**Hand-over after visit: reusable box for 10 µL pipette tips**

The customer supplies university and hospital laboratories. Their users buy loose tips in bags, fill a box by hand, sterilise it and work from it at the bench. They want an empty box to sell alongside the bags, 300,000 a year.

**What it must take**
- 96 tips, 8 × 12 at 9 mm pitch, for single, 8- and 12-channel pipettes. Each place within 0.2 mm.
- Tip collars are 4.5 to 6 mm across and up to 8 mm high. The body below is under 4.0 mm and hangs up to 33.5 mm. Points stay at least 1.5 mm off any surface.
- Pushing a pipette onto one row presses with up to 100 N. The tips may sink 0.5 mm at most.

**Use**
- One gloved hand opens and shuts it, with 20 N or less. The lid stays with the box, opens at least 120° and stays open.
- Carried upside down when full, it stays shut and every tip stays in its place.
- Users see from outside whether it is filled, and find the empty places easily.
- It keeps dust out but lets steam in.
- Boxes stack without sliding. The top has room for a 15 × 35 mm label.

**Cleaning**
- Steam at 121 °C for 15 minutes, at least 20 times; water, detergent, 70% ethanol and dilute bleach.
- Every face can be reached and drains. Anything that comes out for washing does so by hand, with 10 N or less.

**Limits**
- 145 × 115 × 55 mm shut, for the customer's drawers.
- 100 g empty.
- Works cost of €1.00 or less, packed.

**Our side**
We are a laboratory plastics firm with a toolroom, thermoforming, injection and blow moulding, pad printing and an assembly room. Regular suppliers cover sheet metal, springs, turned parts, silicone, extrusions and cartons.

## Design

**From the tip outwards**

The tip sets the height. It hangs 33.5 mm under its collar, and the narrowest collar may settle about 0.4 mm into a lead-in. With 1.5 mm under the point, the seat must be at least 35.4 mm over the floor. I take 36 mm, which leaves 2.1 mm at worst. An 8 mm collar then ends 44 mm up. I put the roof's underside at 45.8 mm, or 45.4 mm under a small dimple in its middle. With 1.2 mm of floor and roof, a 0.8 mm foot and 0.8 mm stacking ridges, the box is 49.8 mm high. The drawer allows 55 mm.

The heavy load is 100 N along one row. The other loads are small: a lid opened by hand, and a full box turned over.

A deck fixed in the tub would save a joint, but the space under it could not be brushed. So the tips stand in a rack that lifts out. Its deck stands 11 mm over the tub's lip, where finger and thumb can grip it.

**One plastic for steam and bleach**

Polystyrene is clear and cheap but softens near 100 °C. Polycarbonate takes the heat, but repeated steam attacks it and it costs more. Medical-grade polypropylene stands steam, ethanol and bleach. I use it clear for tub and lid, so that the filling shows, and black for the rack, so that tips stand out against it.

It creeps when hot, so no snap may stay loaded during sterilising. I make that a rule for every catch below.

Walls are 1.2 mm. Tub and lid have about 40,000 mm² of wall, so 2 mm would add 40,000 × 0.8 × 0.0009 = 29 g to a box of 87 g and break the 100 g limit.

**A deck that 100 N cannot sink**

Each hole has a funnel from 5 to 4 mm, at 30° a side. That is too open to wedge a collar. Below it a sleeve, ending 10 mm under the deck's top, keeps the tip upright.

A plain 1.5 mm deck would bend far too much, so webs 21 mm deep run under it: one along the rack and five across, one after every second column. They are 1 mm thick at the root, two thirds of the deck, to limit sink marks. They leave 1.1 mm of tool steel beside the nearest sleeves.

For a row of eight I count one cross web and its strip of deck, with I about 1,500 mm⁴ over 73 mm: 5 × 100 × 73³ / (384 × 1,200 × 1,500) = 0.28 mm. Shear adds some and the neighbouring webs take some away, so I expect about 0.3 mm. A row of twelve spreads over all five cross webs and is the easier case.

The skirt stands on 24 ribs round the tub's floor, 5 mm high. A solid ledge would be thick and sink, and water would lie on it. I estimate 18 N on the worst rib, or 18 / (1.2 × 0.8) = 19 MPa where the skirt bears. That is under polypropylene's yield cold, 25 MPa or more, but not hot, so the box must cool before use.

The skirt has 0.5 mm of play a side. A bump at the foot of each long side passes a 0.25 mm bead in the tub's wall with 0.2 mm of overlap, then rests unloaded at nominal size. I estimate 6.5 N to pull the rack out, against a weight of 0.39 N. If rack and tub shrink differently by 0.3 mm, the overlap may grow to 0.35 mm a side and the pull to some 11 N, and the bumps would press on the wall when hot. So the bumps must be cut to suit rested tubs before the rack's tool is finished.

**Keeping the lid on without metal**

A loose lid needs a second hand and a clean place to lie. A film hinge would make tub and lid one moulding, but open flat it covers about 128 × 195 mm. At 300 bar that needs some 750 kN of clamping, against 400 kN for the tub alone, and a torn film scraps the whole case. A steel rod adds a bought part and an operation, which the €1.00 aim argues against. So four 2.4 mm pins on the lid snap into slotted forks on the tub, through 1.7 mm mouths.

The hinge goes on the long side. On the short side the box would be about 139 mm long, which still fits, but the lid would reach some 135 mm from its pins instead of 98 mm and pull harder on them. At 180° the lid's rear wall lands on four brackets 15 mm below the pins, with its ridges 1 mm over the bench.

For the catch, a single hook is the obvious choice. But tub and lid may shrink differently by 0.3 mm, and a 0.35 mm hook would then keep only 0.05 mm. Instead each half has a thumb tab with a peg and an eye, and each peg enters the other's eye. Both pegs have a barb that reaches 0.35 mm past the eye's outer edge. What one loses by shrinkage the other gains, so the total stays at 0.7 mm. The barbs spring the two front walls askew, click over and rest unloaded. Thumb and finger push the free flanks of the tabs apart to open it.

While the walls are askew, the lid's rim must still find the tub's lip. Both have a 0.6 mm chamfer, which with 0.3 mm of play takes up 1.5 mm. The rim laps the lip by 1.6 mm and keeps dust out, but does not seal, so steam gets in. The rim is missing for 44 mm at the catch; there a 0.8 mm tongue on each half laps the other's wall.

**Three tools, no trimming**

Thermoforming would make a cheap tub but not its pegs and forks. At 300,000 a year I injection-mould all three pieces. At about 25 s a shot, one cavity runs 300,000 × 25 / 3,600 = 2,080 of the year's 8,760 hours, so single-cavity tools are enough.

Main walls have 1.5° of draft and ribs, sleeves and pegs 0.6°. A notch in each tab under the barb lets the tool reach the barb's underside without a slide. Only the tub needs slides, two of them, each for two forks: the 17 mm between neighbouring forks leaves room to draw a core out of 7 mm. Hot tips in the middle of each piece leave no runner to cut. The middle gate also evens out the rack's shrinkage: an error of 0.3% moves a corner hole 58.7 × 0.003 = 0.18 mm.

Nothing is bought in but resin, black colour and packing. In assembly the tub stands on the bench, the open lid is pressed down into the forks, the rack is pushed in until it clicks, and the lid is shut.

**Check against the brief**

- 96 places at 9 mm: met. Within 0.2 mm: to be tested on rested mouldings; 0.18 mm leaves little room.
- Tips: met. Points clear the floor by 2.1 mm, or about 1.8 mm while a row is pressed, against 1.5 mm, and 8 mm collars clear the roof by at least 1.4 mm.
- Sinking under 100 N: about 0.3 mm against 0.5 mm, to be tested.
- One-handed, 20 N or less: missed on the roof's front edge, otherwise to be tested. I estimate 8 to 10 N to open and 9 to 15 N to shut on the lid's tab. Pressed on the roof's front edge instead, it may take 28 N, which misses. Before the tools for tub and lid are made, both barbs must get a slimmer lead-in, on longer pegs, worked out and tried until 20 N shuts the lid there too.
- Lid: opens to 180°, where 120° is asked, and stays there, met. Whether it stays with the box when pushed back in the hand is open until its four forks have thicker prongs and are tested. With the rack out, the case tips back by less than 1°, until the lid's ridges touch the bench.
- Upside down: to be tested. No tip can rise more than 9.8 mm, so none leaves its sleeve.
- Filling seen, places found: met by the clear case and black rack.
- Dust and steam: to be tested.
- Stacking: met; the foot rim fits round the ridges, 0.8 mm deep.
- Label: met, 17 × 42 mm for one of 15 × 35 mm.
- 20 steam cycles and the cleaning agents: to be tested.
- Washing: every face drains if the rack is stood upright and the tub and lid on edge. Reaching every face is missed in part: the 1.1 mm gaps beside the rack's webs and the 1.2 mm slits in the tub's forks can be rinsed but not brushed. Before the tools for rack and tub are made, the customer must say whether rinsing is enough there, since wider gaps would take material from the webs that carry the 100 N, and wider slits from the forks' prongs. The 6.5 N pull, which shrinkage may raise past the 10 N limit, is to be tested with the bumps cut to suit.
- Size: met, 128 × 103 × 49.8 mm over rim, tabs and brackets, within 145 × 115 × 55 mm.
- Mass: met, 87 g of the 100 g allowed.
- €1.00: not costed. Resin, press time, assembly and packing must be priced before tools are ordered. One resin, no bought hardware, a catch without slides and no trimming serve it.

The hinge is the weak spot. A newton on the open lid's tab pulls 98 / 15 = 6.5 N on the forks. On the bench the lid soon touches down, but with the box in the hand I expect two forks to bear only about 5 N at the tab. That is too little for a lid that must stay with the box. So tub and lid have four forks and pins, 24 mm apart: evenly shared, they bear 2 × 5 = 10 N, the most I expect a hand to use in opening the catch. That leaves no reserve, so the forks' prongs, 1.05 mm thick beside the pin, must get thicker before the tub's tool is made. Whether the forks share the pull evenly is to be tested.

The model doesn't have the barbs' slimmer lead-in and longer pegs yet, nor the forks' thicker prongs.

design.py (build123d, millimetres) builds the pieces and their assembly, and ends with product, the parts list, where each made piece names the folder of its shop programs. Its other words: bodies: what moves as one, the first standing still; joins: how the copies of a body hold; joints: a tree, each at 0 in the pose drawn; after: joints that move first; holds_by: the pair that keeps a setting, or hand, or load; loose: taken away before the rest moves; stops: copies that meet at the end of a range; order: each copy with the way it comes from, and how far; show: about six seconds of the product at work; yearly: how many are made in a year; spec: the ratings, loads, sizes and flows of such a product; turn: leaves its place by turning.

FILE: design.py
"""Autoclavable box for 96 pipette tips of 10 uL: a clear hinged case and a black rack that lifts out."""
from math import acos, asin, cos, degrees, radians, sin, tan

from build123d import *


WALL, DRAFT, PLAY = 1.2, 1.5, 0.3
RIB_T, RIB_DRAFT, SHUT_OFF = 0.9, 0.6, 3

# Case: its length lies along y, the latch at +x, the hinges at -x
CASE_W, CASE_L, CASE_R, EDGE_R = 89, 125, 6.5, 1.5
BASE_H, LID_H = 27, 22
LAP = 1.6  # the lid's rim comes down this far over the base's lip, onto its flange
RIM, RIM_GAP = WALL + PLAY, 44  # rim and flange stand out from the wall, except at the latch
TONGUE_L, TONGUE_T, TONGUE_H, TONGUE_SLOPE, TONGUE_PLAY = 20, 0.5, 0.8, 15, 0.2  # there each half has a tongue that laps the other's wall
LIP_LEAD = 0.6  # chamfers on the lip and inside the rim, which meet while the latch holds the walls askew
RIDGE_H, RIDGE_W, RIDGE_ARM, RIDGE_IN, RIDGE_R = 0.8, 1, 8, 3.6, 0.3
FOOT_IN = RIDGE_IN - RIDGE_W - PLAY  # the base stands on a rim, which stacks round another lid's ridges
PANEL_W, PANEL_L, PANEL_R, PANEL_AT, PANEL_DEPTH = 17, 42, 2.5, (22.5, 28), 0.2
DIMPLE_D, DIMPLE_DEPTH, DIMPLE_SLOPE = 5, 0.4, 60
GATE_D, PIP_H = 1.5, 0.3  # a hot tip leaves a pip in the lid's dimple and one under the base's floor
LEDGE_H, LEDGE_W, LEDGE_PITCH, SIDE_RIBS, END_RIBS = 5, 2.5, 18, 7, 5  # low ribs round the floor carry the rack
SEAM, FLOOR, ROOF = BASE_H - LAP, RIDGE_H + WALL, LAP + LID_H
LEDGE = FLOOR + LEDGE_H

# Latch: each half has a thumb tab whose peg enters the other's eye.
# The pegs' barbs spring the two front walls askew and click over the tabs; what one loses by shrinkage, the other gains
TAB_R, TAB_FLANK, TAB_SLOPE = 3.4, 20, 16
EYE_D, EYE_X, LATCH_Y = 3.3, CASE_W / 2 + 1.9, 3.2
PEG_D, PEG_H, PEG_NOSE, PEG_PLAY = 2.6, 3.9, 0.4, 0.25
PEG_X = EYE_X + (EYE_D - PEG_D) / 2 - PEG_PLAY
BARB, BARB_R, LEAD_IN, HOLD = 0.35, 1, 25, 45  # each reaches BARB past the edge of its eye
CREST = LAP + BARB / tan(radians(HOLD))

# Hinges: at four places a pin between two lugs of the lid snaps into a sprung fork of the base
HINGE_PITCH, HINGE_OUT = 24, 4.2
HINGE_X = -CASE_W / 2 - HINGE_OUT
PIN_D, LUG_R, LUG_T, LUG_H = 2.4, 2.2, 1.6, 7
FORK_R, FORK_W, FORK_DROP, FORK_NECK, FORK_FOOT = 2.4, 7, 6.5, 2.4, 1.8
FORK_MOUTH, FORK_SLIT = 1.7, 1.2  # the pin passes the mouth and seats over the slit
NECK_X = FORK_R - WALL / 2
STOP_DROP, STOP_T, STOP_NOSE, STOP_ROOT = 15, 1.5, 2, 8  # at 180 degrees the lid's wall lands on a bracket STOP_DROP under each pin

# Rack: a skirt, a step and the deck
COLUMNS, ROWS, PITCH = 12, 8, 9  # pitch 9, for multichannel pipettes
MOUTH_D = 5
SEAT_D, FUNNEL = 4, 30  # tip hole 10, for tips that hang 33.5 or less under a collar up to 8 high; the funnel is too open to wedge one
SEAT_DEPTH = (MOUTH_D - SEAT_D) / 2 / tan(radians(FUNNEL))
RACK_L, RACK_W, RACK_R = 120.5, 84.5, 4.5
SKIRT_H, STEP_H, RACK_H = 16.5, 23, 31
STEP_IN, STEP_EDGE, DECK_EDGE = 2.2, 0.6, 1.2
KEY, KEY_R, DECK_R = 3.5, 2, 3  # corners are chamfered beside column 1 and round beside column 12
DECK_T, SLEEVE_D, SLEEVE_H = 1.5, 5.8, 10
WEB_T, WEB_H, WEBS = 1, 21, 5  # one web runs along the rack, and one across it after every second column

# Detent: a bump at the foot of each long side of the skirt clicks under a bead in the base's wall
BEAD, BEAD_L, BUMP_L, RAMP = 0.25, 12, 6, 30
LEDGE_X = CASE_W / 2 - WALL - (BASE_H - LEDGE) * tan(radians(DRAFT))
BUMP = LEDGE_X - RACK_W / 2
BUMP_Z = BUMP / tan(radians(RAMP))
BEAD_Z = LEDGE + BUMP_Z + BEAD / tan(radians(RAMP))

AJAR, RACK_YAW, RACK_OUT, RACK_Y = 15.7, 24, 60.5, 34
REACH = RACK_OUT + RACK_R + Vector(RACK_L / 2 - RACK_R, RACK_R - RACK_W / 2).rotate(Axis.Z, RACK_YAW).X
LEAN = degrees(asin(BASE_H / REACH))
LIP_X = CASE_W / 2 - LAP * tan(radians(DRAFT)) - LIP_LEAD
LID_AJAR = Location((HINGE_X, 0, SEAM), (0, -AJAR, 0)) * Location((-HINGE_X, 0, 0))
LEANING = Location((LIP_X, RACK_Y, BASE_H), (0, LEAN, 0)) * Location((RACK_OUT, 0, 0), (0, 0, RACK_YAW))

ON_BASE = (Align.CENTER, Align.CENTER, Align.MIN)


def case_block(z0, z1, grow=0, edge=0, draft=DRAFT):
    """The case's outline, drawn with draft from z0 to z1, where its edge may be rounded."""
    with BuildPart() as block:
        with BuildSketch(Plane.XY.offset(z0)):
            RectangleRounded(CASE_W + 2 * grow, CASE_L + 2 * grow, CASE_R + grow)
        extrude(amount=z1 - z0, taper=draft)
        if edge:
            fillet(block.edges().group_by(Axis.Z)[-1 if z1 > z0 else 0], edge)
    return block.part


def ridge(z0, z1, inset, arm=0):
    """A low rim that rises from z0 to z1; with arm, only its four corners."""
    width, length = CASE_W - 2 * inset, CASE_L - 2 * inset
    with BuildPart() as part:
        with BuildSketch(Plane.XY.offset(z0)):
            RectangleRounded(width, length, CASE_R - inset)
            offset(amount=-RIDGE_W, mode=Mode.SUBTRACT)
            if arm:
                Rectangle(width - 2 * arm, CASE_L, mode=Mode.SUBTRACT)
                Rectangle(CASE_W, length - 2 * arm, mode=Mode.SUBTRACT)
        extrude(amount=z1 - z0, taper=DRAFT)
        fillet(part.edges().group_by(Axis.Z)[-1 if z1 > z0 else 0], RIDGE_R)
    return part.part


def rim_gap(z):
    """What rim and flange lack at the latch; their ends are rounded."""
    with BuildPart() as gap:
        with BuildSketch(Plane.XY.offset(z)), Locations((CASE_W / 2, 0)):
            Rectangle(4 * RIM, RIM_GAP + 2 * RIM)
            with GridLocations(0, RIM_GAP + 2 * RIM, 1, 2):
                Circle(RIM, mode=Mode.SUBTRACT)
        extrude(amount=LAP + RIM, both=True)
    return gap.part


def lip():
    """Its outer edge leads the lid's rim in; behind the latch it stays square, for the tab and the lid's wall."""
    with BuildPart() as part:
        add(case_block(SEAM, BASE_H))
        chamfer(part.edges().group_by(Axis.Z)[-1], LIP_LEAD)
        with BuildSketch(Plane.XZ), Locations((CASE_W / 2 - WALL, SEAM)):
            Trapezoid(2 * WALL, LAP, 90 - DRAFT, align=(Align.CENTER, Align.MIN))
        extrude(amount=TONGUE_L + PLAY, both=True)
    return part.part


def tongue(play=0):
    """The base's, on z = 0 behind its tab's flank, where the latch springs the lid's wall away from it; with play, its rebate in the lid.
    The lid's is the same, turned over."""
    with BuildPart() as part:
        with BuildSketch(Plane.XZ.offset(-TONGUE_L / 2)), Locations((CASE_W / 2 - WALL - play, 0)):
            Trapezoid(TONGUE_T + 2 * play, TONGUE_H + play, 90 - DRAFT, 90 - TONGUE_SLOPE, align=Align.MIN)
        extrude(amount=TONGUE_L / 2 - 2 * (TONGUE_PLAY - play), both=True)
    return part.part


def barb():
    """A double cone about its crest on z = 0: the lead-in above, the holding face below."""
    flank = 2 * BARB
    top, bottom = flank / tan(radians(LEAD_IN)), -flank / tan(radians(HOLD))
    with BuildPart() as part:
        with BuildSketch(Plane.XZ):
            Polygon((0, bottom), (BARB_R - flank, bottom), (BARB_R, 0), (BARB_R - flank, top), (0, top), align=None)
        revolve(axis=Axis.Z)
    return part.part


def barb_window():
    """The notch in the tab under the barb, through which the mould reaches the holding face"""
    with BuildPart() as window:
        with BuildSketch(Plane.XY.offset(CREST)), Locations((PEG_X, LATCH_Y)):
            Rectangle(TAB_R, 2 * BARB_R, align=(Align.MIN, Align.CENTER))
        extrude(amount=-CREST - LAP, taper=-SHUT_OFF)
    return window.part


def thumb_tab(draft):
    """The base's tab, its top face on z = 0 and its peg pointing up; the lid's is the same, turned over, with the opposite draft."""
    with BuildPart() as tab:
        with BuildSketch():
            with BuildLine():
                nose = CenterArc((EYE_X, -LATCH_Y), TAB_R, -90, 90 + TAB_SLOPE)
                tail = nose @ 1 + (nose % 1) * TAB_FLANK
                Polyline(nose @ 1, tail, (tail.X, -LATCH_Y - TAB_R), nose @ 0)
            make_face()
            with Locations((EYE_X, -LATCH_Y)):
                Circle(EYE_D / 2, mode=Mode.SUBTRACT)
        extrude(amount=-LAP, taper=draft)
        add(barb_window(), mode=Mode.SUBTRACT)
        with Locations((PEG_X, LATCH_Y)):
            Cylinder(PEG_D / 2, LAP, align=(Align.CENTER, Align.CENTER, Align.MAX))
            Cone(PEG_D / 2, PEG_D / 2 - PEG_H * tan(radians(RIB_DRAFT)), PEG_H, align=ON_BASE)
        chamfer(tab.edges().group_by(Axis.Z)[-1], PEG_NOSE)
        with Locations((EYE_X + EYE_D / 2 + BARB - BARB_R, LATCH_Y, CREST)):
            add(barb())
    return tab.part


def fork():
    """About the hinge's axis, drafted toward +y. It hangs by a neck from flange and wall."""
    with BuildPart() as part:
        with BuildSketch(Plane((0, -FORK_W / 2, 0), x_dir=(-1, 0, 0), z_dir=(0, 1, 0))) as profile:
            Rectangle(2 * FORK_R, FORK_DROP, align=(Align.CENTER, Align.MAX))
            fillet(profile.vertices().group_by(Axis.Y)[0], WALL)
            Circle(FORK_R)
            Circle((PIN_D + PLAY) / 2, mode=Mode.SUBTRACT)
            SlotOverall(2 * (FORK_DROP - FORK_FOOT), FORK_SLIT, rotation=90, mode=Mode.SUBTRACT)
            Rectangle(FORK_MOUTH, FORK_R, align=(Align.CENTER, Align.MIN), mode=Mode.SUBTRACT)
            Polygon((0, -PLAY), (FORK_R, 2 * FORK_R), (-FORK_R, 2 * FORK_R), align=None, mode=Mode.SUBTRACT)  # lead-in
        extrude(amount=FORK_W, taper=RIB_DRAFT)
        with Locations((NECK_X, 0, 0)):
            Box(HINGE_OUT + WALL / 2 - NECK_X, FORK_W, FORK_NECK, align=(Align.MIN, Align.CENTER, Align.MAX))
    return part.part


def lid_stop():
    """A rib from the inner end of the fork's neck down the wall, with a bracket that the open lid lands on."""
    root, nose = HINGE_OUT + WALL, -HINGE_OUT - STOP_DROP * tan(radians(DRAFT))
    with BuildPart() as part:
        with BuildSketch(Plane.XZ):
            Polygon((root, 0), (NECK_X, 0), (NECK_X, -STOP_DROP), (nose, -STOP_DROP), (nose + PLAY, -STOP_DROP - STOP_NOSE), (root, -STOP_DROP - STOP_ROOT), align=None)
        extrude(amount=FORK_W, both=True)
        with BuildSketch(), Locations((0, (STOP_T - FORK_W) / 2)):
            Rectangle(4 * root, STOP_T)
        extrude(amount=-SEAM, taper=RIB_DRAFT, mode=Mode.INTERSECT)
    return part.part


def pin_and_lugs():
    span = FORK_W + 2 * PLAY + LUG_T
    with BuildPart() as part:
        with BuildSketch(Plane.XZ):
            with Locations((HINGE_OUT + PLAY, 0)):
                Rectangle(PLAY, LUG_H, align=Align.MIN)
            Circle(LUG_R)
            make_hull()
            Rectangle(LUG_H, LUG_R, align=(Align.MIN, Align.MAX), mode=Mode.SUBTRACT)  # clears the flange
            Circle(LUG_R)
        extrude(amount=span, both=True)
        with BuildSketch(), GridLocations(0, span, 1, 2):
            Rectangle(4 * LUG_H, LUG_T)
        extrude(amount=2 * LUG_H, taper=RIB_DRAFT, both=True, mode=Mode.INTERSECT)
        Cylinder(PIN_D / 2, span, rotation=(90, 0, 0))
    return part.part


def ramp(height, length):
    """One half of the detent: a low roof along y, its crest on the origin and toward +x."""
    run = 2 * height / tan(radians(RAMP))
    with BuildPart() as part:
        with BuildSketch(Plane.XZ):
            Polygon((0, 0), (-2 * height, run), (-2 * height, -run), align=None)
        extrude(amount=length / 2, both=True)
    return part.part


def base_room():
    with BuildPart() as room:
        add(case_block(BASE_H, FLOOR, -WALL, EDGE_R - WALL))
        with Locations(Location((0, 0, BASE_H), (180, 0, 0))):
            add(tongue(TONGUE_PLAY))
        with BuildSketch(Plane.XY.offset(FLOOR)):
            with GridLocations(2 * LEDGE_X, LEDGE_PITCH, 2, SIDE_RIBS):
                Rectangle(2 * LEDGE_W, RIB_T)
            with GridLocations(LEDGE_PITCH, 2 * LEDGE_X + CASE_L - CASE_W, END_RIBS, 2):
                Rectangle(RIB_T, 2 * LEDGE_W)
        extrude(amount=LEDGE_H, taper=RIB_DRAFT, mode=Mode.SUBTRACT)
        with Locations((0, 0, BEAD_Z)), PolarLocations(BEAD - LEDGE_X - (BEAD_Z - LEDGE) * tan(radians(DRAFT)), 2):
            add(ramp(BEAD, BEAD_L), mode=Mode.SUBTRACT)
    return room.part


def make_base():
    with BuildPart() as base:
        add(case_block(SEAM, SEAM - WALL, RIM))  # flange
        add(rim_gap(SEAM), mode=Mode.SUBTRACT)
        add(case_block(SEAM, RIDGE_H, edge=EDGE_R))  # tub
        add([lip(), ridge(RIDGE_H, 0, FOOT_IN)])
        with Locations((0, 0, RIDGE_H)):
            Cylinder(GATE_D / 2, 2 * PIP_H)
        for y in (HINGE_PITCH / 2, 3 * HINGE_PITCH / 2):  # one slide draws the cores of both forks on its side
            hinge = Pos(HINGE_X, y, SEAM) * (fork() + lid_stop())
            add([hinge, hinge.mirror(Plane.XZ)])
        with Locations((0, 0, BASE_H)):
            add([thumb_tab(-RIB_DRAFT), tongue()])
        add(base_room(), mode=Mode.SUBTRACT)
    return base.part


def dimple(z):
    with BuildPart() as part:
        with BuildSketch(Plane.XY.offset(z)):
            Circle(DIMPLE_D / 2)
        extrude(amount=-DIMPLE_DEPTH, taper=DIMPLE_SLOPE)
    return part.part


def lid_room():
    with BuildPart() as room:
        add(case_block(0, ROOF - WALL, -WALL, EDGE_R - WALL))
        add([case_block(0, LAP, PLAY), case_block(0, LAP, PLAY + LIP_LEAD, draft=45)])  # takes the base's lip
        with Locations((0, 0, LAP)):
            add(tongue(TONGUE_PLAY))
        add(dimple(ROOF - WALL), mode=Mode.SUBTRACT)
    return room.part


def make_lid():
    """z = 0 is the underside of the rim."""
    with BuildPart() as lid:
        add(case_block(0, LAP + RIM, RIM, WALL / 2))  # rim
        add(rim_gap(0), mode=Mode.SUBTRACT)
        add(case_block(0, ROOF, edge=EDGE_R))  # cap
        add(ridge(ROOF, ROOF + RIDGE_H, RIDGE_IN, RIDGE_ARM))
        with Locations((HINGE_X, 0, 0)), GridLocations(0, HINGE_PITCH, 1, 4):
            add(pin_and_lugs())
        add([lid_room(), dimple(ROOF)], mode=Mode.SUBTRACT)
        with Locations(Location((0, 0, LAP), (180, 0, 0))):
            add([thumb_tab(RIB_DRAFT), tongue()])
        with Locations((0, 0, ROOF - DIMPLE_DEPTH)):
            Cylinder(GATE_D / 2, 2 * PIP_H)
        with BuildSketch(Plane.XY.offset(ROOF)):
            with Locations(PANEL_AT):
                RectangleRounded(PANEL_W, PANEL_L, PANEL_R)
        extrude(amount=-PANEL_DEPTH, mode=Mode.SUBTRACT)
    return lid.part


def rack_tier(step, z0, z1, wall=0):
    """The skirt (step 0), the step (1) or the deck (2); with wall, the room inside it."""
    inset = step * STEP_IN + wall
    with BuildPart() as tier:
        with BuildSketch(Plane.XY.offset(z0)) as plan:
            Rectangle(RACK_L - 2 * inset, RACK_W - 2 * inset)
            if step:
                chamfer(plan.vertices().group_by(Axis.X)[0], KEY - wall / 2)
                fillet(plan.vertices().filter_by(lambda v: v.X < 0), KEY_R - wall)
                fillet(plan.vertices().group_by(Axis.X)[-1], DECK_R - wall)
            else:
                fillet(plan.vertices(), RACK_R - wall)
        extrude(amount=z1 - z0, taper=DRAFT)
        if not wall:
            fillet(tier.edges().group_by(Axis.Z)[-1], DECK_EDGE if z1 == RACK_H else STEP_EDGE)
    return tier.part


def rack_room():
    """The hollow underside: a sleeve hangs under each hole, and deep webs between the sleeves carry the deck."""
    ceiling, bore_h = Plane.XY.offset(RACK_H - DECK_T), SLEEVE_H - SEAT_DEPTH
    with BuildPart() as room:
        add([rack_tier(0, 0, SKIRT_H - WALL, WALL), rack_tier(1, SKIRT_H - WALL, STEP_H - WALL, WALL), rack_tier(2, STEP_H - WALL, RACK_H - DECK_T, WALL)])
        with BuildSketch(ceiling):
            Rectangle(RACK_L, WEB_T)
            with GridLocations(2 * PITCH, 0, WEBS, 1):
                Rectangle(WEB_T, RACK_W)
        extrude(amount=-WEB_H, taper=RIB_DRAFT, mode=Mode.SUBTRACT)
        with BuildSketch(ceiling), GridLocations(PITCH, PITCH, COLUMNS, ROWS):
            Circle(SLEEVE_D / 2)
        extrude(amount=DECK_T - SLEEVE_H, taper=RIB_DRAFT, mode=Mode.SUBTRACT)
        with Locations((0, 0, RACK_H - SLEEVE_H)), GridLocations(PITCH, PITCH, COLUMNS, ROWS):
            Cone(SEAT_D / 2 + bore_h * tan(radians(RIB_DRAFT)), SEAT_D / 2, bore_h, align=ON_BASE)  # the sleeves' bores
    return room.part


def make_rack():
    with BuildPart() as rack:
        add([rack_tier(0, 0, SKIRT_H), rack_tier(1, SKIRT_H, STEP_H), rack_tier(2, STEP_H, RACK_H)])
        with Locations((0, 0, BUMP_Z)), PolarLocations(LEDGE_X, 2, start_angle=90):
            add(ramp(BUMP, BUMP_L))
        split(bisect_by=Plane.XY)  # the bumps end at the skirt's foot
        with Locations((0, 0, RACK_H - SEAT_DEPTH)), GridLocations(PITCH, PITCH, COLUMNS, ROWS):
            Cone(SEAT_D / 2, MOUTH_D / 2, SEAT_DEPTH, align=ON_BASE, mode=Mode.SUBTRACT)
        add(rack_room(), mode=Mode.SUBTRACT)
    return rack.part


if __name__ == "__main__":
    assembly = Compound(children=[
        Location((0, 0, 0)) * make_base(),  # Base-1
        LID_AJAR * make_lid(),  # Lid-1
        LEANING * make_rack(),  # Rack-1
    ])

half_yaw, half_lean = radians(90 - RACK_YAW) / 2, radians(LEAN) / 2
SWING = 2 * degrees(acos(cos(half_yaw) * cos(half_lean)))
SWING_AXIS = Vector(tan(half_lean), -tan(half_lean) / tan(half_yaw), 1).normalized()
way_in = Vector(0, 0, LEDGE) - LEANING.position
LIFT, SEATED = 20, way_in.dot(SWING_AXIS) / SWING_AXIS.Z
chord = way_in - Vector(0, 0, SEATED)
PIVOT = LEANING.position + chord / 2 + SWING_AXIS.cross(chord) / (2 * tan(radians(SWING / 2)))
SHUT, UPRIGHT, OPEN = -AJAR, 90 - AJAR, 180 - AJAR

TAB = list((LID_AJAR * Pos(EYE_X + TAB_R, LATCH_Y, 1.5 * LAP)).position)
DECK = list((LEANING * Pos(0, 0, RACK_H)).position)
PINCH = list((LEANING * Pos(0, 0, (STEP_H + RACK_H) / 2)).position)  # midway between finger and thumb on the deck's long sides
HOLE = list((LEANING * Pos(PITCH / 2, PITCH / 2, RACK_H)).position)
LATCH = [["Lid-1", "Base-1"], "flex of the two front walls"]
DETENT = [["Rack-1", "Base-1"], "flex of the skirt"]
RACK_N = 0.39  # the rack's weight

product = {
    "name": "Pipette tip box, 96 x 10 uL",
    "yearly": 300000,
    "pieces": {"Base": {"folder": "base", "material": "PP medical", "finish": "clear"},
               "Lid": {"folder": "lid", "material": "PP medical", "finish": "clear"},
               "Rack": {"folder": "rack", "material": "PP medical", "finish": "black plastic"}},
    "bodies": {"base": ["Base-1"], "lid": ["Lid-1"], "rack": ["Rack-1"]},
    # Two snaps between bodies that still move: the pins in their forks, and the latch, which is shut only at SHUT
    "joins": [["Lid-1", "Base-1", "snap"]],
    # The lid opens wherever the rack is, and shuts once the rack is seated or gone. It falls onto the barbs and is pressed the last 2 degrees
    "joints": [{"name": "lid", "type": "hinge", "on": "base", "moves": "lid", "at": [HINGE_X, 0, SEAM], "axis": [0, -1, 0],
                "range": [SHUT, OPEN], "holds_by": "posed", "after": {"rack.slide": SEATED, "rack.turn": SWING}},
               # Nothing guides the rack but the hand and, at the end, the base's walls: this is one path of a free piece
               {"name": "rack", "type": "turn-slide", "on": "base", "moves": "rack", "at": list(PIVOT), "axis": [0, 0, 1], "about": list(SWING_AXIS),
                "range": {"slide": [SEATED, LIFT], "turn": [0, SWING]}, "loose": True, "holds_by": ["Rack-1", "Base-1"], "after": {"lid": UPRIGHT, "rack.slide": LIFT, "rack.turn": SWING}}],
    "stops": [{"joint": "lid", "at": SHUT, "between": ["Lid-1", "Base-1"]},
              {"joint": "lid", "at": OPEN, "between": ["Lid-1", "Base-1"]},
              {"joint": "rack.slide", "at": SEATED, "between": ["Rack-1", "Base-1"]}],
    "order": [{"put": ["Base-1"]}, {"put": ["Lid-1"], "from": [0, 0, 1], "travel": 30}, {"put": ["Rack-1"], "from": [0, 1, 0], "travel": 90}],
    "show": [{"move": {"lid": UPRIGHT}, "seconds": 1}, {"move": {"rack.slide": LIFT}, "seconds": 0.6}, {"move": {"rack.turn": SWING}, "seconds": 1.2},
             {"move": {"rack.slide": SEATED}, "seconds": 0.8}, {"move": {"lid": SHUT}, "seconds": 1.2}, {"move": {"lid": 110 - AJAR}, "seconds": 1.2}],
    "spec": {
        "mates": [["Rack-1", "tip hole 10"], ["Rack-1", "pitch 9"]],
        # No piece touches a sample: these are wetted in washing and by steam
        "wetted": ["Base-1", "Lid-1", "Rack-1"], "meets": ["water", "ethanol", "bleach", "autoclave"], "range_c": [4, 121], "grams": 87,
        # Mounting eight tips: in use the force is spread along one row, with the rack seated in the base
        "loads": [{"on": "Rack-1", "newtons": 100, "way": [-sin(radians(LEAN)), 0, -cos(radians(LEAN))], "at": DECK}],
        # In the three acts on a tip the hand holds the tip or the pipette, and the rack only bears it
        "acts": [
            {"act": "lower the rack in", "joint": "rack.slide", "from": LIFT, "to": SEATED, "grip": "Rack-1", "at": DECK, "hold": "Base-1",
             "by": DETENT, "curve": [[LIFT, -RACK_N], [SEATED + 0.8, -RACK_N], [SEATED + 0.45, 5.5], [SEATED + 0.4, -2], [SEATED, -RACK_N]], "source": "worked"},
            {"act": "drop a tip in", "mate": "tip 10", "from": 0, "to": 26, "grip": "Rack-1", "at": HOLE, "hold": "Base-1",
             "by": ["the tip's collar landing on the deck"], "curve": [[0, 0], [25.9, 0], [26, 0.5]], "source": "estimated"},
            {"act": "lid latch shut", "joint": "lid", "from": UPRIGHT, "to": SHUT, "grip": "Lid-1", "at": TAB, "hold": "Base-1", "by": LATCH,
             "curve": [[UPRIGHT, 0.04], [SHUT + 1.6, -0.1], [SHUT + 1.2, 10], [SHUT + 1.1, 2.5], [SHUT + 0.3, 2.5], [SHUT + 0.2, -5], [SHUT, 0]], "source": "worked"},
            {"act": "lid latch open", "joint": "lid", "from": SHUT, "to": OPEN, "grip": "Lid-1", "at": TAB, "hold": "Base-1", "by": LATCH,
             "curve": [[SHUT, 0.1], [SHUT + 0.2, 10], [SHUT + 0.3, 2.5], [SHUT + 1.1, 2.5], [SHUT + 1.6, 0.1], [UPRIGHT, -0.04], [OPEN, -0.1]], "source": "worked"},
            {"act": "tip on", "mate": "tip cone 10", "from": 0, "to": 5, "grip": "Rack-1", "at": HOLE, "hold": "Base-1",
             "by": ["the pipette's cone wedging in the tip's collar"], "curve": [[0, 0], [4.4, 0.5], [5, 12]], "source": "usual, 5 to 15 N a tip"},
            {"act": "draw a tip out", "mate": "tip 10", "from": 0, "to": 35, "grip": "Rack-1", "at": HOLE, "hold": "Base-1",
             "by": ["the tip brushing its sleeve"], "curve": [[0, 0.05], [SLEEVE_H, 0.01], [35, 0]], "source": "estimated"},
            {"act": "lift", "joint": "rack.slide", "from": SEATED, "to": LIFT, "grip": "Rack-1", "at": PINCH, "hold": "Base-1",
             "by": DETENT, "curve": [[SEATED, RACK_N], [SEATED + 0.4, 6.5], [SEATED + 0.45, -1.5], [SEATED + 0.8, RACK_N], [LIFT, RACK_N]], "source": "worked"}]},
}
